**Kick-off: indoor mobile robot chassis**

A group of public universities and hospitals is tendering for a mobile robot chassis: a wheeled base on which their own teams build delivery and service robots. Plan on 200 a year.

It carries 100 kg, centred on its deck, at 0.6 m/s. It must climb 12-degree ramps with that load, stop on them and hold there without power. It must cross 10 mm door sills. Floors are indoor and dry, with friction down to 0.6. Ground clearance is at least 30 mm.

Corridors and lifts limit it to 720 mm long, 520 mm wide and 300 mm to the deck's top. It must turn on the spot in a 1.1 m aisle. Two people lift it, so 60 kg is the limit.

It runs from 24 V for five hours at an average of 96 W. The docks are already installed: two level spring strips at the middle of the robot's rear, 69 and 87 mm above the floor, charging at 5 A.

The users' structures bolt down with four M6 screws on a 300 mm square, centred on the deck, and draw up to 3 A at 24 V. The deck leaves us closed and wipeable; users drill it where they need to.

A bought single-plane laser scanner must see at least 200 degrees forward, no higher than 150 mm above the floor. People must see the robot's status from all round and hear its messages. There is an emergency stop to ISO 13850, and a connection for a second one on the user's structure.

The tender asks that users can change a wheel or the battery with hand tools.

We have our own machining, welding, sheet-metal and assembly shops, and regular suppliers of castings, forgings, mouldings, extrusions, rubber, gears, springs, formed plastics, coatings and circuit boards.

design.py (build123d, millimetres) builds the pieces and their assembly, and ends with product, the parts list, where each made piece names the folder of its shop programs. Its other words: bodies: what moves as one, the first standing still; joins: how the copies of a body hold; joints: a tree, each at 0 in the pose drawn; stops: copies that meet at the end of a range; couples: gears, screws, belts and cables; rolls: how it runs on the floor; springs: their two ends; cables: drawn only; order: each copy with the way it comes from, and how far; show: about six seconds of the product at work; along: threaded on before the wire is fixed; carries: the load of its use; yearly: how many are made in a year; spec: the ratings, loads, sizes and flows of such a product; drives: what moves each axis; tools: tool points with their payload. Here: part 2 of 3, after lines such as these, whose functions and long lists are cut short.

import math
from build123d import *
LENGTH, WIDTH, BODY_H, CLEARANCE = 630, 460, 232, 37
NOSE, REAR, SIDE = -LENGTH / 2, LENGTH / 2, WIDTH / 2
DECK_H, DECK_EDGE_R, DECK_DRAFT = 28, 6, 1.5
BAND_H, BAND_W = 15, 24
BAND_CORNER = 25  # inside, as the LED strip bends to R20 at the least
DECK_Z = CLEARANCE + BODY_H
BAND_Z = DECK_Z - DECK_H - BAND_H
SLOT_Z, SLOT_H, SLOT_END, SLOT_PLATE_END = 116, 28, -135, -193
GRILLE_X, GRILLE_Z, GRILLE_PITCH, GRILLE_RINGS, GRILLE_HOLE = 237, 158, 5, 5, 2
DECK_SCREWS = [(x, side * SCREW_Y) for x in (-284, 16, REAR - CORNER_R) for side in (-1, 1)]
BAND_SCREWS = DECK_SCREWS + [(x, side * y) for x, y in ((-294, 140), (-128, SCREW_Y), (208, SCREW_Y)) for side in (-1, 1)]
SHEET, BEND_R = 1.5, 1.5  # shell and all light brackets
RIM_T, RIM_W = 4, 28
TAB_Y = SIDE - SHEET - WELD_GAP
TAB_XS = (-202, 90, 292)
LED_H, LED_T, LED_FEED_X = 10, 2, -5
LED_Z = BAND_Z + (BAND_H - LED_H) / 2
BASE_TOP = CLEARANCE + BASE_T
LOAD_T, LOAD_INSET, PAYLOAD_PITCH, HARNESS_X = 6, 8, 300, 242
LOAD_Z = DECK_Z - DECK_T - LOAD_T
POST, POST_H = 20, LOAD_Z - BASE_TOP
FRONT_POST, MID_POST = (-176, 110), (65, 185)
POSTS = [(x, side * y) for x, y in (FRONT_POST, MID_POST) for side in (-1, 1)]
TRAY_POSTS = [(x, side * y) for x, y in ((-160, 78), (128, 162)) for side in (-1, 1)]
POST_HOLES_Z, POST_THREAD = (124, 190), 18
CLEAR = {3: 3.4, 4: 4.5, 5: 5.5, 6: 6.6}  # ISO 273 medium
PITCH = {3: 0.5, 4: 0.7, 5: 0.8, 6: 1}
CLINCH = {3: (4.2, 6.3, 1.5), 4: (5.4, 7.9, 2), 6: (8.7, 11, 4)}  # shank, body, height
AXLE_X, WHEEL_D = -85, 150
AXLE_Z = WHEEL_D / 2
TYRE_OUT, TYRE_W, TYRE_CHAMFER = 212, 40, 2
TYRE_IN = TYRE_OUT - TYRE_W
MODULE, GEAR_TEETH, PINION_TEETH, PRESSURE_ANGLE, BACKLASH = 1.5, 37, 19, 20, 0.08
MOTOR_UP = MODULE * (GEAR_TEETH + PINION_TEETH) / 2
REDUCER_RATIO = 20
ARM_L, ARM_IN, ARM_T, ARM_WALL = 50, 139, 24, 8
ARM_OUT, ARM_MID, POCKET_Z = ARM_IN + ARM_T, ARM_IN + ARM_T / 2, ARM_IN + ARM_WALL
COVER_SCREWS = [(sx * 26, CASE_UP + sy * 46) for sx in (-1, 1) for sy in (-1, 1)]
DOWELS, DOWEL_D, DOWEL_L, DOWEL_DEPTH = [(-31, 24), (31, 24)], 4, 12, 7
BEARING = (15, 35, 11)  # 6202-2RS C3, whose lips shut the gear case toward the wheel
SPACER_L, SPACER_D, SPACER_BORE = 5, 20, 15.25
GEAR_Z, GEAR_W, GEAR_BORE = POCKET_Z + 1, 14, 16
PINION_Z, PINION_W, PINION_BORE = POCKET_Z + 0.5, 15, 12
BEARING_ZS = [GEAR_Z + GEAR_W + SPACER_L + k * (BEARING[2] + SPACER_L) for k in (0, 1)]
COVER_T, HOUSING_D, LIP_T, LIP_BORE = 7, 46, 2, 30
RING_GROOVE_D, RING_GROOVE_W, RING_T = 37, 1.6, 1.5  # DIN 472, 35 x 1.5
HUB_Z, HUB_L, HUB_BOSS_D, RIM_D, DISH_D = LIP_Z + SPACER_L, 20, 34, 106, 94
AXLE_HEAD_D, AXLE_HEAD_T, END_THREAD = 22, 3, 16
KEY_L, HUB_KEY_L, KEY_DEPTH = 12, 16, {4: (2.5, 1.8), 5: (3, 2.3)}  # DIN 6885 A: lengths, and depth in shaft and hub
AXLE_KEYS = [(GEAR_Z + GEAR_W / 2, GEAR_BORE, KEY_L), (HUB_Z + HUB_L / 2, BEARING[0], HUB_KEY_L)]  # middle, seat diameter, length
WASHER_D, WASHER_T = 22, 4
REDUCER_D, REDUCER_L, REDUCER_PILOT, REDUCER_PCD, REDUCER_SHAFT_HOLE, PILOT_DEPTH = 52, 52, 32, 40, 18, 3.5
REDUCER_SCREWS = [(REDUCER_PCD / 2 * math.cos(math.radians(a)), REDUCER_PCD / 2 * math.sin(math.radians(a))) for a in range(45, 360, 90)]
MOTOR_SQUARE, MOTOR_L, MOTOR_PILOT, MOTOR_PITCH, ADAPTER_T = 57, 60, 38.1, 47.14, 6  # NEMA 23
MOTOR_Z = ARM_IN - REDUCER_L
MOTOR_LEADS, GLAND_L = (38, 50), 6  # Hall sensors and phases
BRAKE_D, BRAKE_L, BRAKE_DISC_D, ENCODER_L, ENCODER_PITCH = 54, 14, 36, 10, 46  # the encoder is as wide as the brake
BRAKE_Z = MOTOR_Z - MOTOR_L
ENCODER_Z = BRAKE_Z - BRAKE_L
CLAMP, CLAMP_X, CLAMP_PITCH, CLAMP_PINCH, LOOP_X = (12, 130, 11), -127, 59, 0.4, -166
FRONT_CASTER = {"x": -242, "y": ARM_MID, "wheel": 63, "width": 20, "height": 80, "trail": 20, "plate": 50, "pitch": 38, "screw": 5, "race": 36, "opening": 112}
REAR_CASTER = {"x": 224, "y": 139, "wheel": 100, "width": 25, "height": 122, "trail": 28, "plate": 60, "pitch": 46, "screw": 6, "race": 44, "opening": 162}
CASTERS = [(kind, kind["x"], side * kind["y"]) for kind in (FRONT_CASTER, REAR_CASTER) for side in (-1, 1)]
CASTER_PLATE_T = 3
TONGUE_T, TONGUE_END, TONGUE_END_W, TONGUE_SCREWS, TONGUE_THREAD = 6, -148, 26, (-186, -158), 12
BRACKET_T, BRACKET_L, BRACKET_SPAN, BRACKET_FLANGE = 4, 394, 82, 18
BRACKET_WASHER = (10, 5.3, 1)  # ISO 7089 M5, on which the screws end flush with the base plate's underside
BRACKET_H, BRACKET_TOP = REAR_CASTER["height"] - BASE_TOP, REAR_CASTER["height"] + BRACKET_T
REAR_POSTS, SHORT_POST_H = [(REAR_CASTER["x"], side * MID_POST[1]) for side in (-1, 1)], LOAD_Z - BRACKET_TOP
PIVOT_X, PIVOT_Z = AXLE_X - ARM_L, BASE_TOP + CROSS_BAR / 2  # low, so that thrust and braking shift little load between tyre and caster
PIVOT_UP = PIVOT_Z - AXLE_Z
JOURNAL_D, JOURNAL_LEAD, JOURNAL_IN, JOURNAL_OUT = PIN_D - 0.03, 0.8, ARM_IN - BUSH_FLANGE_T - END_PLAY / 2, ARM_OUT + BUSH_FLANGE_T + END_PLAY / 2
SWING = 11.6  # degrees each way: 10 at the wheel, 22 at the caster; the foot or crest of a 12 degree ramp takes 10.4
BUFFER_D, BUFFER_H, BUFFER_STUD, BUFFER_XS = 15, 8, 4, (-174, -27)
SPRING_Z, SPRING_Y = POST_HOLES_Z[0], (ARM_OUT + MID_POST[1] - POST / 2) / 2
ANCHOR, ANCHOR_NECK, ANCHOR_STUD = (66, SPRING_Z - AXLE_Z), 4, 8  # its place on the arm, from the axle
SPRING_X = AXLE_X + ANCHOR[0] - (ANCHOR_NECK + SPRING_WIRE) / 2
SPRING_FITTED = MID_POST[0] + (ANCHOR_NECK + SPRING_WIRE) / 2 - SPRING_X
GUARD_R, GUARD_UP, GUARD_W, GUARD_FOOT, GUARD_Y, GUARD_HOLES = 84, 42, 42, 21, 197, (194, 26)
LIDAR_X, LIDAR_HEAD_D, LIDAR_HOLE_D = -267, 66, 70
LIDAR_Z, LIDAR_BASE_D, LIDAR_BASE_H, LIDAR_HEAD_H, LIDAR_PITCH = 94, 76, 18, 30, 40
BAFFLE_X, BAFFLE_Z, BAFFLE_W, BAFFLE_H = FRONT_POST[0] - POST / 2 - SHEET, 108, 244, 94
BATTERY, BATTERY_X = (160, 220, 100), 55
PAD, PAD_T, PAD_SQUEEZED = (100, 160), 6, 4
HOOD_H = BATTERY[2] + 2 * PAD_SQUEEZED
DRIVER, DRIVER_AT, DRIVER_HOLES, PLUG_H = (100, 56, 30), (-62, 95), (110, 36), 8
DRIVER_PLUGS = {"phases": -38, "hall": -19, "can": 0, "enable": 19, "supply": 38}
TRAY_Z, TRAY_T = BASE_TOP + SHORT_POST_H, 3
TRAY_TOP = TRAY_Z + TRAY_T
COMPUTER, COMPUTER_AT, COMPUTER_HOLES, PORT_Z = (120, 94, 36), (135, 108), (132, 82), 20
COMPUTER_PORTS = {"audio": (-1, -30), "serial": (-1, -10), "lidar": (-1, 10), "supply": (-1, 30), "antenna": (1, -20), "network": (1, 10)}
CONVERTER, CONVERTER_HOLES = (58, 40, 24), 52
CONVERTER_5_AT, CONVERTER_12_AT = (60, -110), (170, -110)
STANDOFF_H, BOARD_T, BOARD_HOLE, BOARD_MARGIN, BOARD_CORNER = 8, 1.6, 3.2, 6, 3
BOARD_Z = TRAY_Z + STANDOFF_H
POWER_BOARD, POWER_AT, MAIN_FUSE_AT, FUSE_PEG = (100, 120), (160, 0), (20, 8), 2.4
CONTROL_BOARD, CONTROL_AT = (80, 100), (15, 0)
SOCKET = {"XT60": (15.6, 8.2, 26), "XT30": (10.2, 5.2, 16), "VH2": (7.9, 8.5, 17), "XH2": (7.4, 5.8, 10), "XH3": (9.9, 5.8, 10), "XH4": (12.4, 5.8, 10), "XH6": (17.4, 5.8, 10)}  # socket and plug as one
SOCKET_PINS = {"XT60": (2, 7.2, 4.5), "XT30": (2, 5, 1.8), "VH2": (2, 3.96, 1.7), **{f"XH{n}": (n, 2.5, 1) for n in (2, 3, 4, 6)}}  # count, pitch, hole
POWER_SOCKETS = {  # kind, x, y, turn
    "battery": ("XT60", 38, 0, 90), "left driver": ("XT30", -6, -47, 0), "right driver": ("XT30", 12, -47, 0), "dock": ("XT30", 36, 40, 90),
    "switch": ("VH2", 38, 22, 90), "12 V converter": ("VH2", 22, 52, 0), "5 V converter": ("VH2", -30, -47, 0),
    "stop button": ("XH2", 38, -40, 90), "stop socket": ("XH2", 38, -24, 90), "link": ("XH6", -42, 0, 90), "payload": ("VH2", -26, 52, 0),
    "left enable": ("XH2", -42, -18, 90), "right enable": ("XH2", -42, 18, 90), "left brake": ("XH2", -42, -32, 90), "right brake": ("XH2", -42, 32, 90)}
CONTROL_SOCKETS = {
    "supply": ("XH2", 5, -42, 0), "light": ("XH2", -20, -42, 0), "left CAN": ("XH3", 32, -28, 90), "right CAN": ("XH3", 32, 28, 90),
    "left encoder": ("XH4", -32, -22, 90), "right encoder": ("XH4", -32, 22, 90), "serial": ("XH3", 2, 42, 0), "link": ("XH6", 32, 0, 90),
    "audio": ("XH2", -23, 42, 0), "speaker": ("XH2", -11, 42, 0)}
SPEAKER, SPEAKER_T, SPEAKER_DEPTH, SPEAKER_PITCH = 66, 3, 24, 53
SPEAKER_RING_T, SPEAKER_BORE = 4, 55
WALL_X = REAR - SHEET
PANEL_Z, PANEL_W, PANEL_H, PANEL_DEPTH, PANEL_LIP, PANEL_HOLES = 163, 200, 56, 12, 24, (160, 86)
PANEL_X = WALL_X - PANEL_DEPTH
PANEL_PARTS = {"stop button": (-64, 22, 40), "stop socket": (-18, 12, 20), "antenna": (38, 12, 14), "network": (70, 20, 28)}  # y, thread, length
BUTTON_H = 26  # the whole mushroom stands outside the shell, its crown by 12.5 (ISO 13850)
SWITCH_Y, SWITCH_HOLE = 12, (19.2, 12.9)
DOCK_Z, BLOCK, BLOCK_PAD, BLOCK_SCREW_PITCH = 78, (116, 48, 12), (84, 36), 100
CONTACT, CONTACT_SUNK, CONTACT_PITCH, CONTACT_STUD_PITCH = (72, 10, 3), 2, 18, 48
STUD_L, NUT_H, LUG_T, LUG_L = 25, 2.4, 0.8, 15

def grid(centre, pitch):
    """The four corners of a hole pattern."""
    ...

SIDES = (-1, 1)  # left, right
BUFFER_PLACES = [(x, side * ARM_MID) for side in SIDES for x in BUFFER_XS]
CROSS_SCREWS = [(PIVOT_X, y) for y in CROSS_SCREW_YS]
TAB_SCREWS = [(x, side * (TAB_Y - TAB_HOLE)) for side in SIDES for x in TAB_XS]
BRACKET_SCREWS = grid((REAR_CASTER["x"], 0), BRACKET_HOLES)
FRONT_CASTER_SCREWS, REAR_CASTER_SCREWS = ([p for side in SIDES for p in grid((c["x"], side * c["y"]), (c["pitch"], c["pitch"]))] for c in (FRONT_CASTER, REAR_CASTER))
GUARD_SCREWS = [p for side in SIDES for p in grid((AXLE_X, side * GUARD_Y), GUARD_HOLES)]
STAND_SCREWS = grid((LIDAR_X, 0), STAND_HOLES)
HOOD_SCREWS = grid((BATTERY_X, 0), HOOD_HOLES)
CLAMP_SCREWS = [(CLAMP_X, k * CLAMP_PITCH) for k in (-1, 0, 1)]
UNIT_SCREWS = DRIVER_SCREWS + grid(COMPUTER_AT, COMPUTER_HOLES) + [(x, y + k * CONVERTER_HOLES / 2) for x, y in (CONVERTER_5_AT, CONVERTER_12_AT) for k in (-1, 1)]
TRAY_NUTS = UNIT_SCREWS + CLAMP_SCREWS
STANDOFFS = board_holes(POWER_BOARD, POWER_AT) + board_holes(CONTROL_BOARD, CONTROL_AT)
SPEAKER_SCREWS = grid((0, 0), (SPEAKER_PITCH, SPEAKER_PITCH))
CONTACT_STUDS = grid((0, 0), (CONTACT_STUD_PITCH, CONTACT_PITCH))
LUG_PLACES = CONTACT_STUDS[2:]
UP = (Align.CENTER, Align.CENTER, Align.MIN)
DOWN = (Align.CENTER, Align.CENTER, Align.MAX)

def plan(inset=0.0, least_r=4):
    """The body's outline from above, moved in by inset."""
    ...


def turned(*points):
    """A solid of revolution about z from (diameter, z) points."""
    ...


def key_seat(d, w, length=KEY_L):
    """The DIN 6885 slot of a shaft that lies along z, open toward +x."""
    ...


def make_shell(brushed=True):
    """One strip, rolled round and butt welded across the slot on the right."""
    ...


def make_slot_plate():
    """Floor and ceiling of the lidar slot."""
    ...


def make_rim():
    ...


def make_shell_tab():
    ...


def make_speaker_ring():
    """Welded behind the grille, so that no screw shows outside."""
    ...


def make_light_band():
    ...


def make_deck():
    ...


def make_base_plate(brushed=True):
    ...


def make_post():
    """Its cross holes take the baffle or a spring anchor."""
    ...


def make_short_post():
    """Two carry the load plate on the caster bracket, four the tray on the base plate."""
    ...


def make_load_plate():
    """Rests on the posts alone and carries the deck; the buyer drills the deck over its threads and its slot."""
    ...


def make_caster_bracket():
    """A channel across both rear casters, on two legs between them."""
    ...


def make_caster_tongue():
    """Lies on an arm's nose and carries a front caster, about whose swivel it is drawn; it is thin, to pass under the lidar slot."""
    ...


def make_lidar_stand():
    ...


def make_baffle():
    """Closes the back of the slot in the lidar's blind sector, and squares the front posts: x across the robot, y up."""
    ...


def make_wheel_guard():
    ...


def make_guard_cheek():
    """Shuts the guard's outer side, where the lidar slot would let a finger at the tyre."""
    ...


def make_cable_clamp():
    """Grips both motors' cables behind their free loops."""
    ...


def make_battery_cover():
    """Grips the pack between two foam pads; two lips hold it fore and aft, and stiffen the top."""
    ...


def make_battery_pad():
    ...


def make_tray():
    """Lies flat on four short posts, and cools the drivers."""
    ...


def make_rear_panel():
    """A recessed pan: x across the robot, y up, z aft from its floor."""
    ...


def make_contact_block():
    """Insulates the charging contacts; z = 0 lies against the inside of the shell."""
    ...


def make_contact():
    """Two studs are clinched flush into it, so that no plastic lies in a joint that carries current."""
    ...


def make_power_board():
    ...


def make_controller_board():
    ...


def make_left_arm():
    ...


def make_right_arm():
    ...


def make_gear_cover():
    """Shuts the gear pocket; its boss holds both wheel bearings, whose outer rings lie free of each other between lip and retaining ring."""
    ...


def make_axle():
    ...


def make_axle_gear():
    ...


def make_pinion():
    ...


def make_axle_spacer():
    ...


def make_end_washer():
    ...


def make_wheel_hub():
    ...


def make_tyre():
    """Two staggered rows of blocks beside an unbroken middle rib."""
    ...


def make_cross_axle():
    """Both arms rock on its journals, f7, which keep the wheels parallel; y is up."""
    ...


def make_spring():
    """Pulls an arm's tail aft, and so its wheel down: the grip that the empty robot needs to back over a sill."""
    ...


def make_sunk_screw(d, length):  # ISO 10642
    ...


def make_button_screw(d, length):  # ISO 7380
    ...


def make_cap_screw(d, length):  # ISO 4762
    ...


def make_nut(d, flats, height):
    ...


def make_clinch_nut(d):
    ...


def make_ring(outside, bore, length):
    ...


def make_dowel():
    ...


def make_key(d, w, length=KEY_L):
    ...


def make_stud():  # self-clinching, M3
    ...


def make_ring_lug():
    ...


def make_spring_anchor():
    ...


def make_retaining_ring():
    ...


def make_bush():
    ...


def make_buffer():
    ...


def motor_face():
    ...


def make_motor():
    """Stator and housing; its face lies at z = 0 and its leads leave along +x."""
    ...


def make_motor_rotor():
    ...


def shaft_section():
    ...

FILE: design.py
def motor_can(length, room_d, room_l):
    """A housing behind the motor, open toward it at z = 0, with its lead along +x."""
    with BuildPart() as part:
        Cylinder(BRAKE_D / 2, length, align=DOWN)
        Cylinder(room_d / 2, room_l, align=DOWN, mode=Mode.SUBTRACT)
        with GridLocations(0, ENCODER_PITCH, 1, 2):
            Hole(CLEAR[3] / 2)
        with Locations((BRAKE_D / 2 - 2, 0, -length / 2)):
            Box(2 + GLAND_L, 12, 7, align=(Align.MIN, Align.CENTER, Align.CENTER))
    return part.part


def make_brake():
    with BuildPart() as part:
        add(motor_can(BRAKE_L, BRAKE_DISC_D + 1, 4.2))
        Hole(9 / 2)
    return part.part


def make_brake_disc():
    with BuildPart() as part:
        with BuildSketch(Plane.XY.offset(-4)):
            Circle(BRAKE_DISC_D / 2)
            add(shaft_section(), mode=Mode.SUBTRACT)
        extrude(amount=3.8)
    return part.part


def make_encoder():
    with BuildPart() as part:
        add(motor_can(ENCODER_L, 26, ENCODER_L - 2))
        with Locations(*[(0, k * ENCODER_PITCH / 2, -ENCODER_L) for k in (-1, 1)]):
            Cylinder(3, ENCODER_L - 5, align=UP, mode=Mode.SUBTRACT)
    return part.part


def make_encoder_disc():
    return turned((7.98, -1), (12, -1), (12, -5), (24, -5), (24, -6), (12, -6), (12, -7), (7.98, -7))


def make_reducer():
    """Ring gear and housing; z = 0 is the motor's face."""
    with BuildPart() as part:
        extrude(motor_face(), ADAPTER_T, dir=(0, 0, 1))
        Cylinder(REDUCER_D / 2, REDUCER_L, align=UP)
        Cylinder(REDUCER_PILOT / 2 - 0.01, REDUCER_L + 3, align=UP)
        add(turned((0, 0), (MOTOR_PILOT + 0.04, 0), (MOTOR_PILOT + 0.04, 2), (16.1, 2), (16.1, 19.9), (42, 19.9), (42, 38.1), (15.1, 38.1), (15.1, REDUCER_L + 3), (0, REDUCER_L + 3)), mode=Mode.SUBTRACT)
        with GridLocations(MOTOR_PITCH, MOTOR_PITCH, 2, 2):
            Hole(CLEAR[4] / 2)
        with Locations(*[(x, y, REDUCER_L) for x, y in REDUCER_SCREWS]):
            Cylinder(5 / 2, 11, align=DOWN, mode=Mode.SUBTRACT)
    return part.part


def make_reducer_sun():
    with BuildPart() as part:
        add(turned((0, 2.5), (16, 2.5), (16, 19.8), (0, 19.8)))
        extrude(shaft_section(), 19, dir=(0, 0, 1), mode=Mode.SUBTRACT)
        Cylinder(8 / 2, 3, align=UP, mode=Mode.SUBTRACT)
    return part.part


def make_reducer_carrier():
    shoulder, d = PINION_Z - MOTOR_Z, PINION_BORE - 0.02
    end = shoulder + PINION_W - 0.5
    with BuildPart() as part:
        add(turned((0, 20), (41, 20), (41, 38), (15, 38), (15, shoulder), (d, shoulder), (d, end - 0.5), (d - 1, end), (0, end)))
        with Locations((0, 0, end)):
            Cylinder(5 / 2, END_THREAD, align=DOWN, mode=Mode.SUBTRACT)
        with Locations((0, 0, shoulder + PINION_W / 2)):
            add(key_seat(PINION_BORE, 4), mode=Mode.SUBTRACT)
    return part.part


def make_caster_plate(kind):
    """z = 0 is the mounting face."""
    with BuildPart() as part:
        with BuildSketch():
            RectangleRounded(kind["plate"], kind["plate"], 6)
        extrude(amount=-CASTER_PLATE_T)
        add(turned((0, 0), (kind["race"], 0), (kind["race"], -7.9), (10, -7.9), (10, -12.1), (20, -12.1), (20, -14), (0, -14)))
        with GridLocations(kind["pitch"], kind["pitch"], 2, 2):
            Hole(CLEAR[kind["screw"]] / 2)
    return part.part


def make_caster_fork(kind):
    axle, gap, trail, crown = kind["wheel"] / 2 - kind["height"], kind["width"] + 2, kind["trail"], kind["race"] + 2
    root = crown / 2 - 6
    with BuildPart() as part:
        add(turned((10.1, -8), (crown, -8), (crown, -12), (10.1, -12)))
        for side in SIDES:
            with BuildSketch(Plane.XZ.offset(side * gap / 2)):
                Polygon((-root, -11), (-root, -17), (trail - 7, axle - 5), (trail, axle - 8), (trail + 8, axle - 3), (trail + 8, axle + 6), (root, -11), align=None)
            extrude(amount=side * 2.5)
        with Locations(Location((trail, 0, axle), (90, 0, 0))):
            Cylinder(4, gap + 6)
            Cylinder(6, gap + 1)
            Cylinder(7, kind["width"] + 0.2, mode=Mode.SUBTRACT)
            Cylinder(4, gap)
    return part.part


def make_caster_wheel(kind):
    with BuildPart() as part:
        Cylinder(kind["wheel"] / 2, kind["width"])
        fillet(part.edges().filter_by(GeomType.CIRCLE), 4)
        Hole(8.1 / 2)
    return part.part


def make_lidar_base():
    with BuildPart() as part:
        add(turned((0, 0), (LIDAR_BASE_D, 0), (LIDAR_BASE_D, LIDAR_BASE_H - 2), (LIDAR_BASE_D - 4, LIDAR_BASE_H), (12, LIDAR_BASE_H), (12, LIDAR_BASE_H + 6), (20, LIDAR_BASE_H + 6), (20, LIDAR_BASE_H + 10), (0, LIDAR_BASE_H + 10)))
        with GridLocations(LIDAR_PITCH, LIDAR_PITCH, 2, 2):
            Cylinder(3 / 2, 7, align=UP, mode=Mode.SUBTRACT)
        with Locations(Location((LIDAR_BASE_D / 2 - 1, 0, 7), (0, 90, 0))):
            Cylinder(4, 1 + GLAND_L, align=UP)
    return part.part


def make_lidar_head():
    with BuildPart() as part:
        add(turned((12.1, 0.2), (LIDAR_HEAD_D, 0.2), (LIDAR_HEAD_D, LIDAR_HEAD_H - 3), (LIDAR_HEAD_D - 6, LIDAR_HEAD_H), (0, LIDAR_HEAD_H), (0, 10.1), (20.2, 10.1), (20.2, 5.9), (12.1, 5.9)))
        with Locations(*[Location((-LIDAR_HEAD_D / 2, y, 18), (0, 90, 0)) for y in (-11, 11)]):  # laser and lens
            Cylinder(5, 6, align=UP, mode=Mode.SUBTRACT)
    return part.part


def make_battery():
    with BuildPart() as part:
        Box(*BATTERY, align=UP)
        fillet(part.edges(), 4)
    return part.part


def flanged_box(size, flange, holes):
    with BuildPart() as part:
        with BuildSketch():
            RectangleRounded(*flange, 3)
            with Locations(*holes):
                Circle(CLEAR[4] / 2, mode=Mode.SUBTRACT)
        extrude(amount=2)
        with BuildSketch():
            RectangleRounded(*size[:2], 3)
        extrude(amount=size[2])
    return part.part


def make_driver():
    with BuildPart() as part:
        add(flanged_box(DRIVER, (DRIVER_HOLES[0] + 10, DRIVER[1]), grid((0, 0), DRIVER_HOLES)))
        with Locations(*[(x, 0, DRIVER[2]) for x in DRIVER_PLUGS.values()]):
            Box(17, 10, PLUG_H, align=UP)
    return part.part


def make_computer():
    with BuildPart() as part:
        add(flanged_box(COMPUTER, (COMPUTER_HOLES[0] + 10, COMPUTER[1]), grid((0, 0), COMPUTER_HOLES)))
        with Locations((0, 0, COMPUTER[2])):  # cooling fins
            with GridLocations(0, 8, 1, 10):
                Box(COMPUTER[0], 5, 6, align=DOWN, mode=Mode.SUBTRACT)
        with Locations(*[(end * COMPUTER[0] / 2, y, PORT_Z) for end, y in COMPUTER_PORTS.values()]):
            Box(2 * PLUG_H, 9, 9)
    return part.part


def make_converter():
    return flanged_box(CONVERTER, (20, CONVERTER_HOLES + 12), [(0, k * CONVERTER_HOLES / 2) for k in (-1, 1)])


def make_socket(kind):
    (length, width, height), (count, pitch, hole) = SOCKET[kind], SOCKET_PINS[kind]
    with BuildPart() as part:
        Box(length, width, 0.6 * height, align=UP)
        Box(length - 1, width - 1, height, align=UP)
        with GridLocations(pitch, 0, count, 1):
            Cylinder(hole / 2 - 0.1, 2 * BOARD_T, align=DOWN)
    return part.part


def make_speaker():
    with BuildPart() as part:
        with BuildSketch():
            RectangleRounded(SPEAKER, SPEAKER, 6)
            with Locations(*SPEAKER_SCREWS):
                Circle(CLEAR[3] / 2, mode=Mode.SUBTRACT)
        extrude(amount=SPEAKER_T)
        add(turned((0, 0), (58, 0), (58, 4), (32, 14), (32, SPEAKER_DEPTH), (0, SPEAKER_DEPTH)))
        add(turned((0, 0), (54, 0), (16, 9), (0, 7)), mode=Mode.SUBTRACT)
    return part.part


def make_led_strip():
    with BuildPart() as part:
        with BuildSketch():
            add(plan(BAND_W, BAND_CORNER))
            add(plan(BAND_W + LED_T, BAND_CORNER - LED_T), mode=Mode.SUBTRACT)
            with Locations((LED_FEED_X - 10, -SIDE)):
                Rectangle(8, 4 * BAND_W, mode=Mode.SUBTRACT)
        extrude(amount=LED_H)
    return part.part


def make_stop_button():
    _, d, length = PANEL_PARTS["stop button"]
    return turned((0, -length), (d - 2, -length), (d - 2, -14), (d, -14), (d, 0), (29, 0), (29, 7), (18, 7), (18, 13), (40, 13), (40, 20), (34, 24), (16, BUTTON_H), (0, BUTTON_H))


def make_antenna():
    _, d, length = PANEL_PARTS["antenna"]
    return turned((0, -length), (d - 2, -length), (d - 2, -12), (d, -12), (d, 0), (18, 0), (16, 19), (12, 22), (0, 22))


def make_panel_socket(name):
    _, d, length = PANEL_PARTS[name]
    return turned((0, -length), (d - 2, -length), (d - 2, -12), (d, -12), (d, 0), (d + 5, 0), (d + 5, 3), (d, 3), (d, 9), (d - 4, 9), (d - 4, 1), (0, 1))


def make_rocker_switch():
    with BuildPart() as part:
        Box(19, 12.7, 11, align=DOWN)
        Box(7.8, 4.8, 17.1, align=DOWN)
        Box(21, 15, 2, align=UP)
        with BuildSketch(Plane.XZ):
            Polygon((-8.3, 2), (8.3, 2), (8.3, 5.1), (-8.3, 3.1), align=None)
        extrude(amount=5, both=True)
    return part.part


# ================================================================ places
def at(places, z, turn=(0, 0, 0)):
    return [Location((x, y, z), turn) for x, y in places]


FLIP = (180, 0, 0)
DRIVES = [Pos(AXLE_X, 0, AXLE_Z) * Rot(0, 0, 90 + 90 * side) * Rot(90, 0, 0) for side in SIDES]
MOTORS = [drive * Pos(0, MOTOR_UP, 0) * Rot(0, 0, 90 - 90 * side) for drive, side in zip(DRIVES, SIDES)]  # leads forward
PINIONS = [drive * Pos(0, MOTOR_UP, 0) for drive in DRIVES]
PIVOTS = [drive * Pos(side * ARM_L, PIVOT_UP, 0) for drive, side in zip(DRIVES, SIDES)]
FRONTS, REARS = ([Pos(c["x"], side * c["y"], c["height"]) for side in SIDES] for c in (FRONT_CASTER, REAR_CASTER))
ANCHORS = [place for side in SIDES for place in (Location((AXLE_X + ANCHOR[0], side * ARM_OUT, SPRING_Z), (-90 * side, 0, 0)),
                                                 Location((MID_POST[0], side * (MID_POST[1] - POST / 2), SPRING_Z), (90 * side, 0, 0)))]
AFT = Rot(0, 90, 0) * Rot(0, 0, 90)  # x across, y up, z aft
PANEL = Pos(PANEL_X, 0, PANEL_Z) * AFT
DOCK = Pos(WALL_X, 0, DOCK_Z) * AFT
GRILLE = Location((GRILLE_X, SHEET - SIDE, GRILLE_Z), (-90, 0, 0))
BOARD_TOP = BOARD_Z + BOARD_T
SOCKETS = [(kind, Location((centre[0] + x, centre[1] + y, BOARD_TOP), (0, 0, turn)), board)
           for centre, table, board in ((POWER_AT, POWER_SOCKETS, "Power board-1"), (CONTROL_AT, CONTROL_SOCKETS, "Controller board-1")) for kind, x, y, turn in table.values()]


def put(piece, places):
    return [place * piece for place in places]


def on(frames, *places):
    return [frame * place for frame in frames for place in places]


def out(*zs):
    return [Pos(0, 0, z) for z in zs]


def caster_axle(kind):
    return Location((kind["trail"], 0, kind["wheel"] / 2 - kind["height"]), (90, 0, 0))


def sockets(kind):
    return put(make_socket(kind), [place for k, place, _ in SOCKETS if k == kind])


if __name__ == "__main__":
    sunk_5x16, sunk_6x16, nut_3 = make_sunk_screw(5, 16), make_sunk_screw(6, 16), make_nut(3, 5.5, NUT_H)
    button_4x6, button_5x8, button_6x16 = make_button_screw(4, 6), make_button_screw(5, 8), make_button_screw(6, 16)
    assembly = Compound(children=[
        Pos(0, 0, CLEARANCE) * make_base_plate(),  # Base plate-1
        *put(make_post(), at(POSTS[:2], BASE_TOP, (0, 0, 90)) + at(POSTS[2:], BASE_TOP)),  # Post
        *put(make_short_post(), at(TRAY_POSTS, BASE_TOP) + at(REAR_POSTS, BRACKET_TOP)),  # Short post
        *put(make_sunk_screw(6, 20), at(POSTS + TRAY_POSTS, CLEARANCE, FLIP) + at(POSTS + REAR_POSTS, LOAD_Z + LOAD_T)),  # Post screw
        *put(button_6x16, at(REAR_POSTS, REAR_CASTER["height"], FLIP)),  # Rear post screw
        Pos(0, 0, LOAD_Z) * make_load_plate(),  # Load plate-1
        make_shell(),  # Shell-1
        *put(make_slot_plate(), out(SLOT_Z - SHEET, SLOT_Z + SLOT_H)),  # Slot plate
        Pos(0, 0, BAND_Z - RIM_T) * make_rim(),  # Rim-1
        *put(make_shell_tab(), [Location((x, side * TAB_Y, BASE_TOP), (0, 0, 90 + 90 * side)) for side in SIDES for x in TAB_XS]),  # Shell tab
        *put(make_sunk_screw(5, 10), at(TAB_SCREWS, CLEARANCE, FLIP)),  # Tab screw
        Pos(0, 0, BAND_Z) * make_light_band(),  # Light band-1
        Pos(0, 0, LED_Z) * make_led_strip(),  # LED strip-1
        *put(make_ring(9, 4.3, 0.8), at(BAND_SCREWS, BAND_Z + BAND_H)),  # Band washer
        *put(make_button_screw(4, 20), at(BAND_SCREWS, BAND_Z + BAND_H + 0.8)),  # Band screw
        Pos(0, 0, DECK_Z - DECK_H) * make_deck(),  # Deck-1
        *put(make_sunk_screw(4, 10), at(DECK_SCREWS, DECK_Z)),  # Deck screw
        DRIVES[0] * make_left_arm(),  # Left arm-1
        DRIVES[1] * make_right_arm(),  # Right arm-1
        *put(make_bush(), on(PIVOTS, Pos(0, 0, ARM_OUT), Location((0, 0, ARM_IN), FLIP))),  # Pivot bush
        *put(make_dowel(), on(DRIVES, *at(DOWELS, ARM_OUT - DOWEL_DEPTH + 1))),  # Dowel
        *put(make_motor(), on(MOTORS, *out(MOTOR_Z))),  # Motor stator
        *put(make_motor_rotor(), on(MOTORS, *out(MOTOR_Z))),  # Motor rotor
        *put(make_brake(), on(MOTORS, *out(BRAKE_Z))),  # Brake
        *put(make_brake_disc(), on(MOTORS, *out(BRAKE_Z))),  # Brake disc
        *put(make_encoder(), on(MOTORS, *out(ENCODER_Z))),  # Encoder
        *put(make_encoder_disc(), on(MOTORS, *out(ENCODER_Z))),  # Encoder disc
        *put(make_cap_screw(3, 25), on(MOTORS, *at([(0, k * ENCODER_PITCH / 2) for k in (-1, 1)], ENCODER_Z - 5, FLIP))),  # Encoder screw
        *put(make_reducer(), on(MOTORS, *out(MOTOR_Z))),  # Reducer housing
        *put(make_reducer_sun(), on(MOTORS, *out(MOTOR_Z))),  # Reducer sun
        *put(make_reducer_carrier(), on(PINIONS, *out(MOTOR_Z))),  # Reducer carrier
        *put(make_cap_screw(4, 12), on(MOTORS, *at(grid((0, 0), (MOTOR_PITCH, MOTOR_PITCH)), MOTOR_Z + ADAPTER_T))),  # Motor screw
        *put(sunk_5x16, on(MOTORS, *at(REDUCER_SCREWS, POCKET_Z))),  # Reducer screw
        *put(make_key(PINION_BORE, 4), on(PINIONS, *out(PINION_Z + PINION_W / 2))),  # Pinion key
        *put(make_pinion(), on(PINIONS, *out(PINION_Z))),  # Pinion
        *put(make_gear_cover(), DRIVES),  # Gear cover
        *put(sunk_5x16, on(DRIVES, *at(COVER_SCREWS, ARM_OUT + COVER_T))),  # Cover screw
        *put(make_ring(21.4, BEARING[0], BEARING[2]), on(DRIVES, *out(*BEARING_ZS))),  # Bearing inner ring
        *put(make_ring(BEARING[1], 22, BEARING[2]), on(DRIVES, *out(*BEARING_ZS))),  # Bearing outer ring
        *put(make_retaining_ring(), on(DRIVES, *out(BEARING_ZS[0] - RING_T))),  # Retaining ring
        *put(make_axle(), DRIVES),  # Axle
        *put(make_key(GEAR_BORE, 5), on(DRIVES, *out(AXLE_KEYS[0][0]))),  # Gear key
        *put(make_key(BEARING[0], 5, HUB_KEY_L), on(DRIVES, *out(AXLE_KEYS[1][0]))),  # Hub key
        *put(make_axle_gear(), on(DRIVES, *out(GEAR_Z))),  # Axle gear
        *put(make_axle_spacer(), on(DRIVES, *out(*[z - SPACER_L for z in (*BEARING_ZS, HUB_Z)]))),  # Axle spacer
        *put(make_wheel_hub(), DRIVES),  # Wheel hub
        *put(make_tyre(), DRIVES),  # Tyre
        *put(make_end_washer(), on(DRIVES, *out(HUB_Z + HUB_L)) + on(PINIONS, *out(PINION_Z + PINION_W)) + on(PIVOTS, *out(JOURNAL_OUT))),  # End washer
        *put(sunk_5x16, on(DRIVES, *out(HUB_Z + HUB_L + WASHER_T)) + on(PINIONS, *out(PINION_Z + PINION_W + WASHER_T)) + on(PIVOTS, *out(JOURNAL_OUT + WASHER_T))),  # End screw
        Location((PIVOT_X, 0, PIVOT_Z), (90, 0, 0)) * make_cross_axle(),  # Cross axle-1
        *put(make_sunk_screw(6, 20), at(CROSS_SCREWS, CLEARANCE, FLIP)),  # Cross axle screw
        *put(make_spring_anchor(), ANCHORS),  # Spring anchor
        *put(make_spring(), at([(SPRING_X, side * SPRING_Y) for side in SIDES], SPRING_Z, (0, 90, 0))),  # Spring
        *put(make_buffer(), at(BUFFER_PLACES, BASE_TOP)),  # Buffer
        *put(make_wheel_guard(), at([(AXLE_X, side * GUARD_Y) for side in SIDES], BASE_TOP)),  # Wheel guard
        *put(make_guard_cheek(), at([(AXLE_X, side * (GUARD_Y + (GUARD_W - SHEET) / 2) + SHEET / 2) for side in SIDES], BASE_TOP + GUARD_UP, (90, 0, 0))),  # Guard cheek
        *put(button_4x6, at(GUARD_SCREWS, BASE_TOP + SHEET)),  # Guard screw
        Pos(CLAMP_X, 0, TRAY_TOP) * make_cable_clamp(),  # Cable clamp-1
        *put(make_button_screw(4, 16), at(CLAMP_SCREWS, TRAY_TOP + CLAMP[2])),  # Clamp screw
        *put(make_caster_tongue(), FRONTS),  # Caster tongue
        *put(sunk_6x16, at([(x, side * ARM_MID) for side in SIDES for x in TONGUE_SCREWS], FRONT_CASTER["height"] + TONGUE_T)),  # Tongue screw
        *put(make_caster_plate(FRONT_CASTER), FRONTS),  # Front caster plate
        *put(make_caster_fork(FRONT_CASTER), FRONTS),  # Front caster fork
        *put(make_caster_wheel(FRONT_CASTER), on(FRONTS, caster_axle(FRONT_CASTER))),  # Front caster wheel
        *put(button_5x8, at(FRONT_CASTER_SCREWS, FRONT_CASTER["height"] - CASTER_PLATE_T, FLIP)),  # Front caster screw
        Pos(REAR_CASTER["x"], 0, BASE_TOP) * make_caster_bracket(),  # Caster bracket-1
        *put(make_ring(*BRACKET_WASHER), at(BRACKET_SCREWS, BASE_TOP + BRACKET_T)),  # Bracket washer
        *put(make_button_screw(5, 10), at(BRACKET_SCREWS, BASE_TOP + BRACKET_T + BRACKET_WASHER[2])),  # Bracket screw
        *put(make_clinch_nut(6), at(REAR_CASTER_SCREWS, BRACKET_TOP)),  # Caster nut
        *put(make_caster_plate(REAR_CASTER), REARS),  # Rear caster plate
        *put(make_caster_fork(REAR_CASTER), REARS),  # Rear caster fork
        *put(make_caster_wheel(REAR_CASTER), on(REARS, caster_axle(REAR_CASTER))),  # Rear caster wheel
        *put(make_button_screw(6, 12), at(REAR_CASTER_SCREWS, REAR_CASTER["height"] - CASTER_PLATE_T, FLIP)),  # Rear caster screw
        Pos(LIDAR_X, 0, BASE_TOP) * make_lidar_stand(),  # Lidar stand-1
        Pos(LIDAR_X, 0, LIDAR_Z) * make_lidar_base(),  # Lidar base-1
        Pos(LIDAR_X, 0, LIDAR_Z + LIDAR_BASE_H) * make_lidar_head(),  # Lidar head-1
        *put(make_button_screw(3, 6), at(grid((LIDAR_X, 0), (LIDAR_PITCH, LIDAR_PITCH)), LIDAR_Z - SHEET, FLIP)),  # Lidar screw
        *put(button_4x6, at(STAND_SCREWS, BASE_TOP + SHEET)),  # Stand screw
        Pos(BAFFLE_X, 0, BAFFLE_Z) * AFT * make_baffle(),  # Baffle-1
        *put(make_button_screw(5, 10), [Location((BAFFLE_X, side * FRONT_POST[1], z), (0, -90, 0)) for side in SIDES for z in POST_HOLES_Z]),  # Baffle screw
        *put(make_battery_pad(), [Pos(BATTERY_X, 0, z) for z in (BASE_TOP, BASE_TOP + HOOD_H - PAD_T)]),  # Battery pad
        Pos(BATTERY_X, 0, BASE_TOP + PAD_SQUEEZED) * make_battery(),  # Battery-1
        Pos(BATTERY_X, 0, BASE_TOP) * make_battery_cover(),  # Battery cover-1
        *put(button_4x6, at(HOOD_SCREWS, BASE_TOP + SHEET)),  # Battery screw
        *put(make_driver(), at([(DRIVER_AT[0], side * DRIVER_AT[1]) for side in SIDES], TRAY_TOP)),  # Motor driver
        Pos(0, 0, TRAY_Z) * make_tray(),  # Tray-1
        *put(button_6x16, at(TRAY_POSTS, TRAY_TOP)),  # Tray screw
        *put(make_clinch_nut(4), at(TRAY_NUTS, TRAY_Z, FLIP)),  # Tray nut

        *put(make_ring(CLINCH[3][0], 3, STANDOFF_H), at(STANDOFFS, TRAY_Z)),  # Standoff
        Pos(*COMPUTER_AT, TRAY_TOP) * make_computer(),  # Computer-1
        Pos(*CONVERTER_5_AT, TRAY_TOP) * make_converter(),  # Converter 5 V-1
        Pos(*CONVERTER_12_AT, TRAY_TOP) * make_converter(),  # Converter 12 V-1
        *put(make_button_screw(4, 8), at(UNIT_SCREWS, TRAY_TOP + 2)),  # Unit screw
        Pos(*POWER_AT, BOARD_Z) * make_power_board(),  # Power board-1
        Pos(*CONTROL_AT, BOARD_Z) * make_controller_board(),  # Controller board-1
        *put(make_button_screw(3, 6), at(STANDOFFS, BOARD_TOP)),  # Board screw
        *sockets("XT60"),  # XT60 socket
        *sockets("XT30"),  # XT30 socket
        *sockets("VH2"),  # VH2 socket
        *sockets("XH2"),  # XH2 socket
        *sockets("XH3"),  # XH3 socket
        *sockets("XH4"),  # XH4 socket
        *sockets("XH6"),  # XH6 socket
        GRILLE * make_speaker_ring(),  # Speaker ring-1
        GRILLE * Pos(0, 0, SPEAKER_RING_T) * make_speaker(),  # Loudspeaker-1
        *put(make_button_screw(3, 6), on([GRILLE], *at(SPEAKER_SCREWS, SPEAKER_RING_T + SPEAKER_T))),  # Speaker screw
        PANEL * make_rear_panel(),  # Rear panel-1
        *put(make_clinch_nut(4), on([PANEL], *at(grid((0, 0), PANEL_HOLES), PANEL_DEPTH - SHEET, FLIP))),  # Panel nut
        *put(button_4x6, on([PANEL], *at(grid((0, 0), PANEL_HOLES), PANEL_DEPTH + SHEET))),  # Panel screw
        PANEL * Pos(PANEL_PARTS["stop button"][0], 0) * make_stop_button(),  # Stop button-1
        PANEL * Pos(PANEL_PARTS["stop button"][0], 0, -SHEET - 5) * make_nut(22, 27, 5),  # Stop button nut-1
        PANEL * Pos(PANEL_PARTS["stop socket"][0], 0) * make_panel_socket("stop socket"),  # Stop socket-1
        PANEL * Pos(PANEL_PARTS["stop socket"][0], 0, -SHEET - 3) * make_nut(12, 15, 3),  # Stop socket nut-1
        PANEL * Pos(PANEL_PARTS["antenna"][0], 0) * make_antenna(),  # Antenna-1
        PANEL * Pos(PANEL_PARTS["antenna"][0], 0, -SHEET - 3) * make_nut(12, 15, 3),  # Antenna nut-1
        PANEL * Pos(PANEL_PARTS["network"][0], 0) * make_panel_socket("network"),  # Network socket-1
        PANEL * Pos(PANEL_PARTS["network"][0], 0, -SHEET - 5) * make_nut(20, 24, 5),  # Network socket nut-1
        PANEL * Location((SWITCH_Y, 0, 0), (0, 0, 90)) * make_rocker_switch(),  # Main switch-1
        DOCK * make_contact_block(),  # Contact block-1
        *put(make_button_screw(4, 12), on([DOCK], *at([(k * BLOCK_SCREW_PITCH / 2, 0) for k in (-1, 1)], SHEET))),  # Block screw
        *put(make_contact(), on([DOCK], *at([(0, k * CONTACT_PITCH / 2) for k in (-1, 1)], SHEET - CONTACT_SUNK))),  # Charging contact
        *put(make_stud(), on([DOCK], *at(CONTACT_STUDS, SHEET - CONTACT_SUNK + CONTACT[2], FLIP))),  # Contact stud
        *put(nut_3, on([DOCK], *at(CONTACT_STUDS, -BLOCK[2], FLIP), *at(LUG_PLACES, -BLOCK[2] - NUT_H - LUG_T, FLIP))),  # Contact nut
        *put(make_ring_lug(), on([DOCK], *at(LUG_PLACES, -BLOCK[2] - NUT_H, FLIP))),  # Ring lug
    ])


# ================================================================ the product
def copies(name, *numbers):
    return [f"{name}-{k}" for k in numbers]


def every(name, count):
    return copies(name, *range(1, count + 1))


def share(name, each, k):
    """The copies that belong to the k-th of several like groups."""
    return copies(name, *range(k * each + 1, (k + 1) * each + 1))


def made(material, finish):
    return {"material": material, "finish": finish}


def unit(name, finish, grams, material="mild steel S235", threads=(), **more):
    return {"bought": name, "finish": finish, "material": material, "grams": grams, **({"threads": list(threads)} if threads else {}), **more}


def thread(d, start, end, male=False, pitch=None):
    return {"male": male, "d": d, "pitch": pitch or PITCH[d], "from": list(start), "to": list(end)}


def step(names, way=(0, 0, 1), travel=60, **more):
    return {"put": [names] if isinstance(names, str) else names, "from": list(way), "travel": travel, **more}


def first(*names):
    return {"put": list(names)}


def group(name, *steps):
    return {"group": name, "steps": list(steps)}


SILVER, BLACK, ALU, STEEL, THIN = "#a4a6ad paint", "black paint", "aluminium 6061-T6", "mild steel S235", "steel DC01"
MOTOR = "brushless DC motor, 57 frame, 24 V 90 W, 3000 rpm, 0.29 N m, with Hall sensors"
REDUCER = "planetary reducer 20:1, 52 mm, 15 N m"
ENCODER = "incremental encoder with push-on disc, 1000 lines, open collector, 5 V 0.2 W"
BRAKE = "spring-applied brake, 0.4 N m, released by 24 V 6 W"
SMALL_CASTER, LARGE_CASTER = (f"swivel castor, {kind['wheel']} mm polyurethane wheel, ball race, {kg} kg" for kind, kg in ((FRONT_CASTER, 70), (REAR_CASTER, 100)))
LIDAR = "lidar with its brushless scan motor, single plane, 12 m, USB 5 V 2.5 W"
MADE = {
    "Base plate": made(STEEL, BLACK), "Post": made(ALU, "aluminium"), "Short post": made(ALU, "aluminium"), "Load plate": made(ALU, "aluminium"),
    "Shell": made(THIN, SILVER), "Slot plate": made(THIN, SILVER), "Rim": made(STEEL, SILVER), "Shell tab": made(STEEL, SILVER),
    "Light band": made("acrylic", "#6a5ce0 clear"),
    "Deck": made("ABS", "#f1f0f8 plastic"),
    "Left arm": made(ALU, "black anodised aluminium"), "Right arm": made(ALU, "black anodised aluminium"), "Gear cover": made(ALU, "black anodised aluminium"),
    "Pinion": made("case-hardening steel 16MnCr5", "steel"), "Axle gear": made("case-hardening steel 16MnCr5", "steel"), "Axle": made("alloy steel 42CrMo4", "blackened steel"),
    "Axle spacer": made("free-cutting steel 11SMnPb30", "blackened steel"),
    "End washer": made("free-cutting steel 11SMnPb30", "blackened steel"), "Wheel hub": made(ALU, "black anodised aluminium"), "Tyre": made("rubber NR", "black rubber"),
    "Cross axle": made("steel C45", "blackened steel"), "Caster tongue": made(STEEL, BLACK),
    "Spring": made("spring steel", "steel"), "Wheel guard": made(THIN, BLACK), "Caster bracket": made("steel S355MC", BLACK),
    "Lidar stand": made(THIN, BLACK), "Baffle": made(THIN, BLACK), "Battery pad": made("foam", "black foam"), "Battery cover": made(THIN, BLACK),
    "Tray": made("aluminium 5052-H32", "aluminium"), "Power board": made("FR4", "green plastic"), "Controller board": made("FR4", "green plastic"),
    "Rear panel": made(THIN, BLACK), "Contact block": made("acetal (POM)", "black plastic"), "Charging contact": made("brass C260", "nickel"),
    "Speaker ring": made(STEEL, SILVER), "Guard cheek": made(THIN, BLACK), "Cable clamp": made("acetal (POM)", "black plastic")}
STANDARD = {
    "Post screw": "ISO10642 M6x20", "Rear post screw": "ISO7380 M6x16", "Tab screw": "ISO10642 M5x10", "Band washer": "NYLON M4", "Band screw": "ISO7380 M4x20", "Deck screw": "ISO10642 M4x10",
    "Dowel": "ISO2338 4x12", "Encoder screw": "ISO4762 M3x25", "Motor screw": "ISO4762 M4x12", "Reducer screw": "ISO10642 M5x16", "Cover screw": "ISO10642 M5x16", "End screw": "ISO10642 M5x16",
    "Cross axle screw": "ISO10642 M6x20", "Tongue screw": "ISO10642 M6x16", "Guard screw": "ISO7380 M4x6", "Clamp screw": "ISO7380 M4x16", "Caster nut": "CLINCH M6",
    "Front caster screw": "ISO7380 M5x8", "Rear caster screw": "ISO7380 M6x12", "Bracket washer": "ISO7089 M5", "Bracket screw": "ISO7380 M5x10", "Lidar screw": "ISO7380 M3x6", "Stand screw": "ISO7380 M4x6",
    "Baffle screw": "ISO7380 M5x10", "Battery screw": "ISO7380 M4x6", "Tray screw": "ISO7380 M6x16", "Tray nut": "CLINCH M4", "Standoff": "STANDOFF M3x8",
    "Unit screw": "ISO7380 M4x8", "Board screw": "ISO7380 M3x6", "Speaker screw": "ISO7380 M3x6", "Panel nut": "CLINCH M4", "Panel screw": "ISO7380 M4x6",
    "Bearing inner ring": "BEARING 6202", "Bearing outer ring": "BEARING 6202",  # sealed and with more clearance: 2RS C3
    "Main switch": "SWITCH rocker", "Block screw": "ISO7380 M4x12", "Contact stud": "STUD M3x25", "Contact nut": "ISO4032 M3"}
BOUGHT = {
    "Motor stator": unit(MOTOR, BLACK, 700, threads=[thread(4, (x, y, 0), (x, y, -10)) for x, y in grid((0, 0), (MOTOR_PITCH, MOTOR_PITCH))]
                         + [thread(3, (0, k * ENCODER_PITCH / 2, -MOTOR_L), (0, k * ENCODER_PITCH / 2, 8 - MOTOR_L)) for k in (-1, 1)]),
    "Motor rotor": unit(MOTOR, "steel", 230),
    "Brake": unit(BRAKE, "zinc steel", 170), "Brake disc": unit(BRAKE, "dark grey plastic", 8, "bakelite"),
    "Encoder": unit(ENCODER, "black plastic", 20, "PC"), "Encoder disc": unit(ENCODER, "grey plastic", 2, "PC"),
    "Reducer housing": unit(REDUCER, "steel", 480, threads=[thread(5, (x, y, REDUCER_L), (x, y, REDUCER_L - 11)) for x, y in REDUCER_SCREWS]),
    "Reducer sun": unit(REDUCER, "steel", 25),
    "Reducer carrier": unit(REDUCER, "steel", 220, threads=[thread(5, (0, 0, PINION_Z + PINION_W - MOTOR_Z - 0.5), (0, 0, PINION_Z + PINION_W - MOTOR_Z - 0.5 - END_THREAD))]),
    "Pinion key": unit("parallel key DIN 6885 A 4 x 4 x 12", "steel", 1.4, "steel C45"), "Gear key": unit("parallel key DIN 6885 A 5 x 5 x 12", "steel", 2.1, "steel C45"),
    "Hub key": unit("parallel key DIN 6885 A 5 x 5 x 16", "steel", 2.9, "steel C45"),
    "Retaining ring": unit("internal retaining ring (circlip) DIN 472 35 x 1.5", "blackened steel", 3.5, "spring steel", flexible=True),
    "Pivot bush": unit("flanged bush, graphite bronze, 16 x 20 x 10", "brass", 13, "phosphor bronze"),
    "Buffer": unit("rubber buffer 15 x 8 with M4 stud, cut to 4", "black rubber", 3, "rubber NR", [thread(4, (0, 0, 0), (0, 0, -BUFFER_STUD), True)]),
    "Spring anchor": unit("post for tension springs, M5, hexagon collar", "zinc steel", 4, threads=[thread(5, (0, 0, 0), (0, 0, -ANCHOR_STUD), True)]),
    "Front caster plate": unit(SMALL_CASTER, "zinc steel", 100), "Front caster fork": unit(SMALL_CASTER, "zinc steel", 95), "Front caster wheel": unit(SMALL_CASTER, "dark grey plastic", 85, "TPU"),
    "Rear caster plate": unit(LARGE_CASTER, "zinc steel", 145), "Rear caster fork": unit(LARGE_CASTER, "zinc steel", 150), "Rear caster wheel": unit(LARGE_CASTER, "dark grey plastic", 210, "TPU"),
    "Lidar base": unit(LIDAR, "black plastic", 110, "PC", [thread(3, (x, y, 0), (x, y, 7)) for x, y in grid((0, 0), (LIDAR_PITCH, LIDAR_PITCH))]),
    "Lidar head": unit(LIDAR, "black plastic", 80, "PC"),
    "Battery": unit("lithium battery pack 24 V 20 Ah, 30 A, with protection board and thermistor", "blue plastic", 4000, "PVC"),
    "Motor driver": unit("brushless motor driver 24 V, 6 A continuous, 15 A peak, CAN, isolated 24 V enable input", BLACK, 220, ALU),
    "Computer": unit("fanless computer 12 V 25 W, with RS-232 and Wi-Fi", "dark grey paint", 620, ALU),
    "Converter 5 V": unit("DC-DC converter 24 V to 5 V 3 A", "aluminium", 90, ALU), "Converter 12 V": unit("DC-DC converter 24 V to 12 V 5 A", "aluminium", 90, ALU),
    "LED strip": unit("LED strip, blue, in a flat clear sleeve, 5 V 5 W", "#4632e6 plastic", 45, "PVC"),
    "Loudspeaker": unit("loudspeaker 58 mm, 8 ohm 3 W", BLACK, 75),
    "Stop button": unit("emergency stop button, 22 mm, latching, normally closed, 24 V 5 A", "#c81e1e plastic", 40, "PC", [thread(22, (0, 0, 0), (0, 0, -14), True, 1)]),
    "Stop button nut": unit("panel nut M22 x 1", "black plastic", 2, "PA6", [thread(22, (0, 0, 0), (0, 0, 5), pitch=1)]),
    "Stop socket": unit("panel socket GX12, 2 pins, with bridging plug", "nickel", 10, "zinc", [thread(12, (0, 0, 0), (0, 0, -12), True, 1)]),
    "Stop socket nut": unit("panel nut M12 x 1", "nickel", 2, "brass C360", [thread(12, (0, 0, 0), (0, 0, 3), pitch=1)]),
    "Antenna": unit("Wi-Fi stub antenna for a panel, M12, with coaxial lead", "black plastic", 15, "PC", [thread(12, (0, 0, 0), (0, 0, -12), True, 1)]),
    "Antenna nut": unit("panel nut M12 x 1", "nickel", 2, "brass C360", [thread(12, (0, 0, 0), (0, 0, 3), pitch=1)]),
    "Ring lug": unit("crimp ring terminal M3, 1.5 mm2", "tin", 0.7, "copper"),
    "Network socket": unit("panel socket RJ45, M20", "black plastic", 15, "PA6", [thread(20, (0, 0, 0), (0, 0, -12), True, 1.5)]),
    "Network socket nut": unit("panel nut M20 x 1.5", "black plastic", 2, "PA6", [thread(20, (0, 0, 0), (0, 0, 5), pitch=1.5)]),
    **{f"{kind} socket": unit(f"board connector {kind} with its keyed plug, {amps} A", finish, grams, "PA6") for kind, amps, finish, grams in (
        ("XT60", 60, "yellow plastic", 7), ("XT30", 30, "yellow plastic", 2), ("VH2", 10, "white plastic", 1.2), ("XH2", 3, "white plastic", 0.4),
        ("XH3", 3, "white plastic", 0.5), ("XH4", 3, "white plastic", 0.6), ("XH6", 3, "white plastic", 0.9))}}
SOCKET_NAMES = [f"{kind} socket-{sum(k == kind for k, _, _ in SOCKETS[:i + 1])}" for i, (kind, _, _) in enumerate(SOCKETS)]
HANDS = ("left", "right")
CORNERS = ("front left", "front right", "rear left", "rear right")
ABOVE, BELOW, BEHIND, AHEAD = (0, 0, 1), (0, 0, -1), (1, 0, 0), (-1, 0, 0)
bodies, joints, joins, couples, stops, springs, drives, modules = {"frame": ["Base plate-1"]}, [], [], [], [], [], [], []


def caster(end, k):
    return [f"{end} caster {name}-{k + 1}" for name in ("plate", "fork", "wheel")]


for k, (side, hand) in enumerate(zip(SIDES, HANDS)):
    def one(name):
        return f"{name}-{k + 1}"

    arm, outer, inner = f"{hand.title()} arm-1", (0, side, 0), (0, -side, 0)
    bushes, inner_rings, outer_rings, buffers, anchors = (share(name, 2, k) for name in ("Pivot bush", "Bearing inner ring", "Bearing outer ring", "Buffer", "Spring anchor"))
    keys, spacers = [one("Gear key"), one("Hub key")], share("Axle spacer", 3, k)
    wheel_end, pinion_end, pivot_end = (copies("End washer", k + n) + copies("End screw", k + n) for n in (1, 3, 5))
    bodies[f"{hand} arm"] = [arm, *bushes, *outer_rings, anchors[0], *map(one, ("Motor stator", "Brake", "Encoder", "Reducer housing", "Gear cover", "Retaining ring", "Caster tongue", "Front caster plate")),
                             *share("Dowel", 2, k), *share("Encoder screw", 2, k), *share("Motor screw", 4, k), *share("Reducer screw", 4, k), *share("Cover screw", 4, k),
                             *share("Tongue screw", 2, k), *share("Front caster screw", 4, k)]
    bodies[f"{hand} wheel"] = [*map(one, ("Axle", "Axle gear", "Wheel hub", "Tyre")), *keys, *inner_rings, *spacers, *wheel_end]
    bodies[f"{hand} pinion"] = [*map(one, ("Pinion", "Pinion key", "Reducer carrier")), *pinion_end]
    bodies[f"{hand} rotor"] = [*map(one, ("Motor rotor", "Reducer sun", "Brake disc", "Encoder disc"))]
    joints += [  # an arm rocks only where the floor isn't flat
        {"name": f"{hand} suspension", "type": "hinge", "on": "frame", "moves": f"{hand} arm", "at": [PIVOT_X, side * ARM_MID, PIVOT_Z], "axis": [0, -1, 0], "range": [-SWING, SWING]},
        {"name": f"{hand} wheel", "type": "hinge", "on": f"{hand} arm", "moves": f"{hand} wheel", "at": [AXLE_X, side * (TYRE_IN + TYRE_W / 2), AXLE_Z], "axis": [0, -1, 0]},
        {"name": f"{hand} pinion", "type": "hinge", "on": f"{hand} arm", "moves": f"{hand} pinion", "at": [AXLE_X, side * ARM_IN, AXLE_Z + MOTOR_UP], "axis": [0, -1, 0]},
        {"name": f"{hand} rotor", "type": "hinge", "on": f"{hand} arm", "moves": f"{hand} rotor", "at": [AXLE_X, side * (MOTOR_Z - MOTOR_L / 2), AXLE_Z + MOTOR_UP], "axis": [0, -1, 0]}]
    couples += [{"follows": f"{hand} pinion", "drive": f"{hand} wheel", "ratio": -GEAR_TEETH / PINION_TEETH, "between": [one("Pinion"), one("Axle gear")]},
                {"follows": f"{hand} rotor", "drive": f"{hand} pinion", "ratio": REDUCER_RATIO, "between": [one("Reducer sun"), one("Reducer carrier")], "unit": True}]
    # 0.286 N m x 38.9 x 0.8 = 8.9 N m, twice that at 10 A; 3000 rpm / 38.9 = 462 degrees a second, or 0.6 m/s.
    # Rated torque climbs 12 degrees empty and 8 with 100 kg; 12 with 100 kg takes 12.3 N m (7 A), for a ramp's length only.
    drives.append({"joint": f"{hand} wheel", "by": [one("Motor stator"), one("Motor rotor")], "rated": 8.9, "peak": 17.8, "speed": 462, "brake": True})
    stops += [{"joint": f"{hand} suspension", "at": way * SWING, "between": [arm, buffer]} for way, buffer in zip((1, -1), buffers)]
    springs.append({"copy": one("Spring"), "from": ["frame", [SPRING_X + SPRING_FITTED, side * SPRING_Y, SPRING_Z]], "to": [f"{hand} arm", [SPRING_X, side * SPRING_Y, SPRING_Z]]})
    joins += [*([name, arm, "press"] for name in bushes + share("Dowel", 2, k)), [one("Tyre"), one("Wheel hub"), "overmould"], [one("Encoder disc"), one("Motor rotor"), "press"],
              [one("Guard cheek"), one("Wheel guard"), "weld"],
              *([one(name), one("Motor rotor"), "press"] for name in ("Reducer sun", "Brake disc"))]  # each has a clamping hub of its own, which grips the shaft and its flat
    modules += [
        # The reducer goes on first, while the rotor's bare tail can stand on an anvil and spare the motor's bearings.
        group(f"{hand} gearmotor", first(one("Motor stator"), one("Motor rotor")), step([one("Reducer housing"), one("Reducer sun"), one("Reducer carrier")], outer, 30),
              step(share("Motor screw", 4, k), outer, 70), step([one("Brake"), one("Brake disc")], inner, 25), step([one("Encoder"), one("Encoder disc")], inner, 20),
              step(share("Encoder screw", 2, k), inner, 35), step(one("Pinion key"), (-side, 0, 0), 25)),
        group(f"{hand} axle", first(one("Axle")), step(keys[0], (-side, 0, 0), 12), step(one("Axle gear"), outer, 75), step(spacers[0], outer, 60)),
        group(f"{hand} cover", first(one("Gear cover")), step([inner_rings[1], outer_rings[1]], inner, 35), step(spacers[1], inner, 25),
              step([inner_rings[0], outer_rings[0]], inner, 20), step(one("Retaining ring"), inner, 10), step(f"@{hand} axle", inner, 60), step(spacers[2], outer, 30), step(keys[1], (-side, 0, 0), 25)),
        group(f"{hand} drive", first(arm), step(bushes[0], outer, 15), step(bushes[1], inner, 15), step(share("Dowel", 2, k), outer, 15), step(f"@{hand} gearmotor", inner, 35),
              step(share("Reducer screw", 4, k), outer, 35), step(one("Pinion"), outer, 25), step(pinion_end[0], outer, 10), step(pinion_end[1], outer, 20), step(f"@{hand} cover", outer, 30),
              step(share("Cover screw", 4, k), outer, 20), step(anchors[0], outer, 15)),
        step(f"@{hand} drive", outer, 240), step(pivot_end[0], outer, 10), step(pivot_end[1], outer, 20),
        group(f"{hand} front caster", first(one("Caster tongue")), step(caster("Front", k), BELOW, 40), step(share("Front caster screw", 4, k), BELOW, 80)),
        step(f"@{hand} front caster", ABOVE, 100), step(share("Tongue screw", 2, k), ABOVE, 25), step(anchors[1], inner, 15), step(one("Spring"), ABOVE, 40),
        group(f"{hand} wheel", first(one("Wheel hub")), step(one("Tyre"), outer, 50)),  # the tyre is cured on its hub, not pushed on
        step(f"@{hand} wheel", outer, 65), step(wheel_end[0], outer, 10), step(wheel_end[1], outer, 20)]

CASTER_WHEELS = []
for k, (corner, (kind, x, y)) in enumerate(zip(CORNERS, CASTERS)):
    end, hand = corner.split()
    _, fork, wheel = caster(end.title(), k % 2)
    bodies[f"{corner} fork"], bodies[f"{corner} caster wheel"] = [fork], [wheel]
    joints += [{"name": f"{corner} swivel", "type": "hinge", "on": f"{hand} arm" if end == "front" else "frame", "moves": f"{corner} fork", "at": [x, y, kind["height"] - 10], "axis": [0, 0, 1]},
               {"name": f"{corner} caster wheel", "type": "hinge", "on": f"{corner} fork", "moves": f"{corner} caster wheel", "at": [x + kind["trail"], y, kind["wheel"] / 2], "axis": [0, -1, 0]}]
    CASTER_WHEELS.append([f"{corner} caster wheel", wheel])

bodies["lidar head"] = ["Lidar head-1"]
joints.append({"name": "lidar", "type": "hinge", "on": "frame", "moves": "lidar head", "at": [LIDAR_X, 0, LIDAR_Z + LIDAR_BASE_H], "axis": [0, 0, 1]})
drives.append({"joint": "lidar", "by": ["Lidar base-1", "Lidar head-1"], "rated": 0.01, "peak": 0.02, "speed": 3600, "brake": False})
# The shell's plates, rim, tabs and ring are TIG stitch welded from inside, the tabs while screwed to a base plate.
# The LED strip is stuck to the band by its lit face, with clear tape.
joins += [*([name, "Shell-1", "weld"] for name in (*every("Slot plate", 2), "Rim-1", *every("Shell tab", 6), "Speaker ring-1")),
          *([name, "Tray-1", "press"] for name in every("Tray nut", len(TRAY_NUTS)) + every("Standoff", 8)), *([name, "Rear panel-1", "press"] for name in every("Panel nut", 4)),
          *([name, "Caster bracket-1", "press"] for name in every("Caster nut", 8)), *([f"Contact stud-{k + 1}", f"Charging contact-{k % 2 + 1}", "press"] for k in range(4)),
          *([name, board, "solder"] for name, (_, _, board) in zip(SOCKET_NAMES, SOCKETS)), ["LED strip-1", "Light band-1", "glue"], ["Main switch-1", "Rear panel-1", "snap"],
          ["Battery pad-1", "Base plate-1", "glue"], ["Battery pad-2", "Battery cover-1", "glue"]]

# All screws of the drives, the suspension and the casters are set with medium thread locker.
# Each gear pocket is filled with 25 g of NLGI 1 lithium EP grease, for life; cover and reducer go on with anaerobic flange sealant.
# With deck and load plate off, fuses, plugs, boards and drivers lie open from above, and four screws free the tray over the pack.
# The shell then lifts off after its six tab screws; with its guard off, a wheel comes out to the side after one screw.
order = [
    first("Base plate-1"), step("Cross axle-1"), step(every("Cross axle screw", 4), BELOW, 25), step(every("Buffer", 4)),
    step(every("Post", 4) + every("Short post", 4)), step(every("Post screw", 8), BELOW, 25), step("Baffle-1", AHEAD, 50), step(every("Baffle screw", 4), AHEAD, 15),
    group("rear casters", first("Caster bracket-1"), step(every("Caster nut", 8), ABOVE, 10), step(copies("Short post", 5, 6)), step(every("Rear post screw", 2), BELOW, 25),
          *(step(caster("Rear", k), BELOW, 40) for k in (0, 1)), step(every("Rear caster screw", 8), BELOW, 120)),
    step("@rear casters", ABOVE, 130), step(every("Bracket washer", 4)), step(every("Bracket screw", 4)), *modules,
    *(s for k, side in enumerate(SIDES, 1) for s in (group(f"guard {k}", first(f"Wheel guard-{k}"), step(f"Guard cheek-{k}", (0, side, 0), 10)), step(f"@guard {k}", ABOVE, 130))),
    step(every("Guard screw", 8)),
    group("lidar", first("Lidar stand-1"), step(["Lidar base-1", "Lidar head-1"]), step(every("Lidar screw", 4), BELOW)), step("@lidar"), step(every("Stand screw", 4)),
    step("Battery pad-1"), step("Battery-1", ABOVE, 230),
    group("battery cover", first("Battery cover-1"), step("Battery pad-2", BELOW, 110)), step("@battery cover", ABOVE, 230), step(every("Battery screw", 4)),
    group("tray", first("Tray-1"), step(every("Tray nut", len(TRAY_NUTS)), BELOW, 10), step(every("Standoff", 8), BELOW, 15)), step("@tray", ABOVE, 100), step(every("Tray screw", 4)),
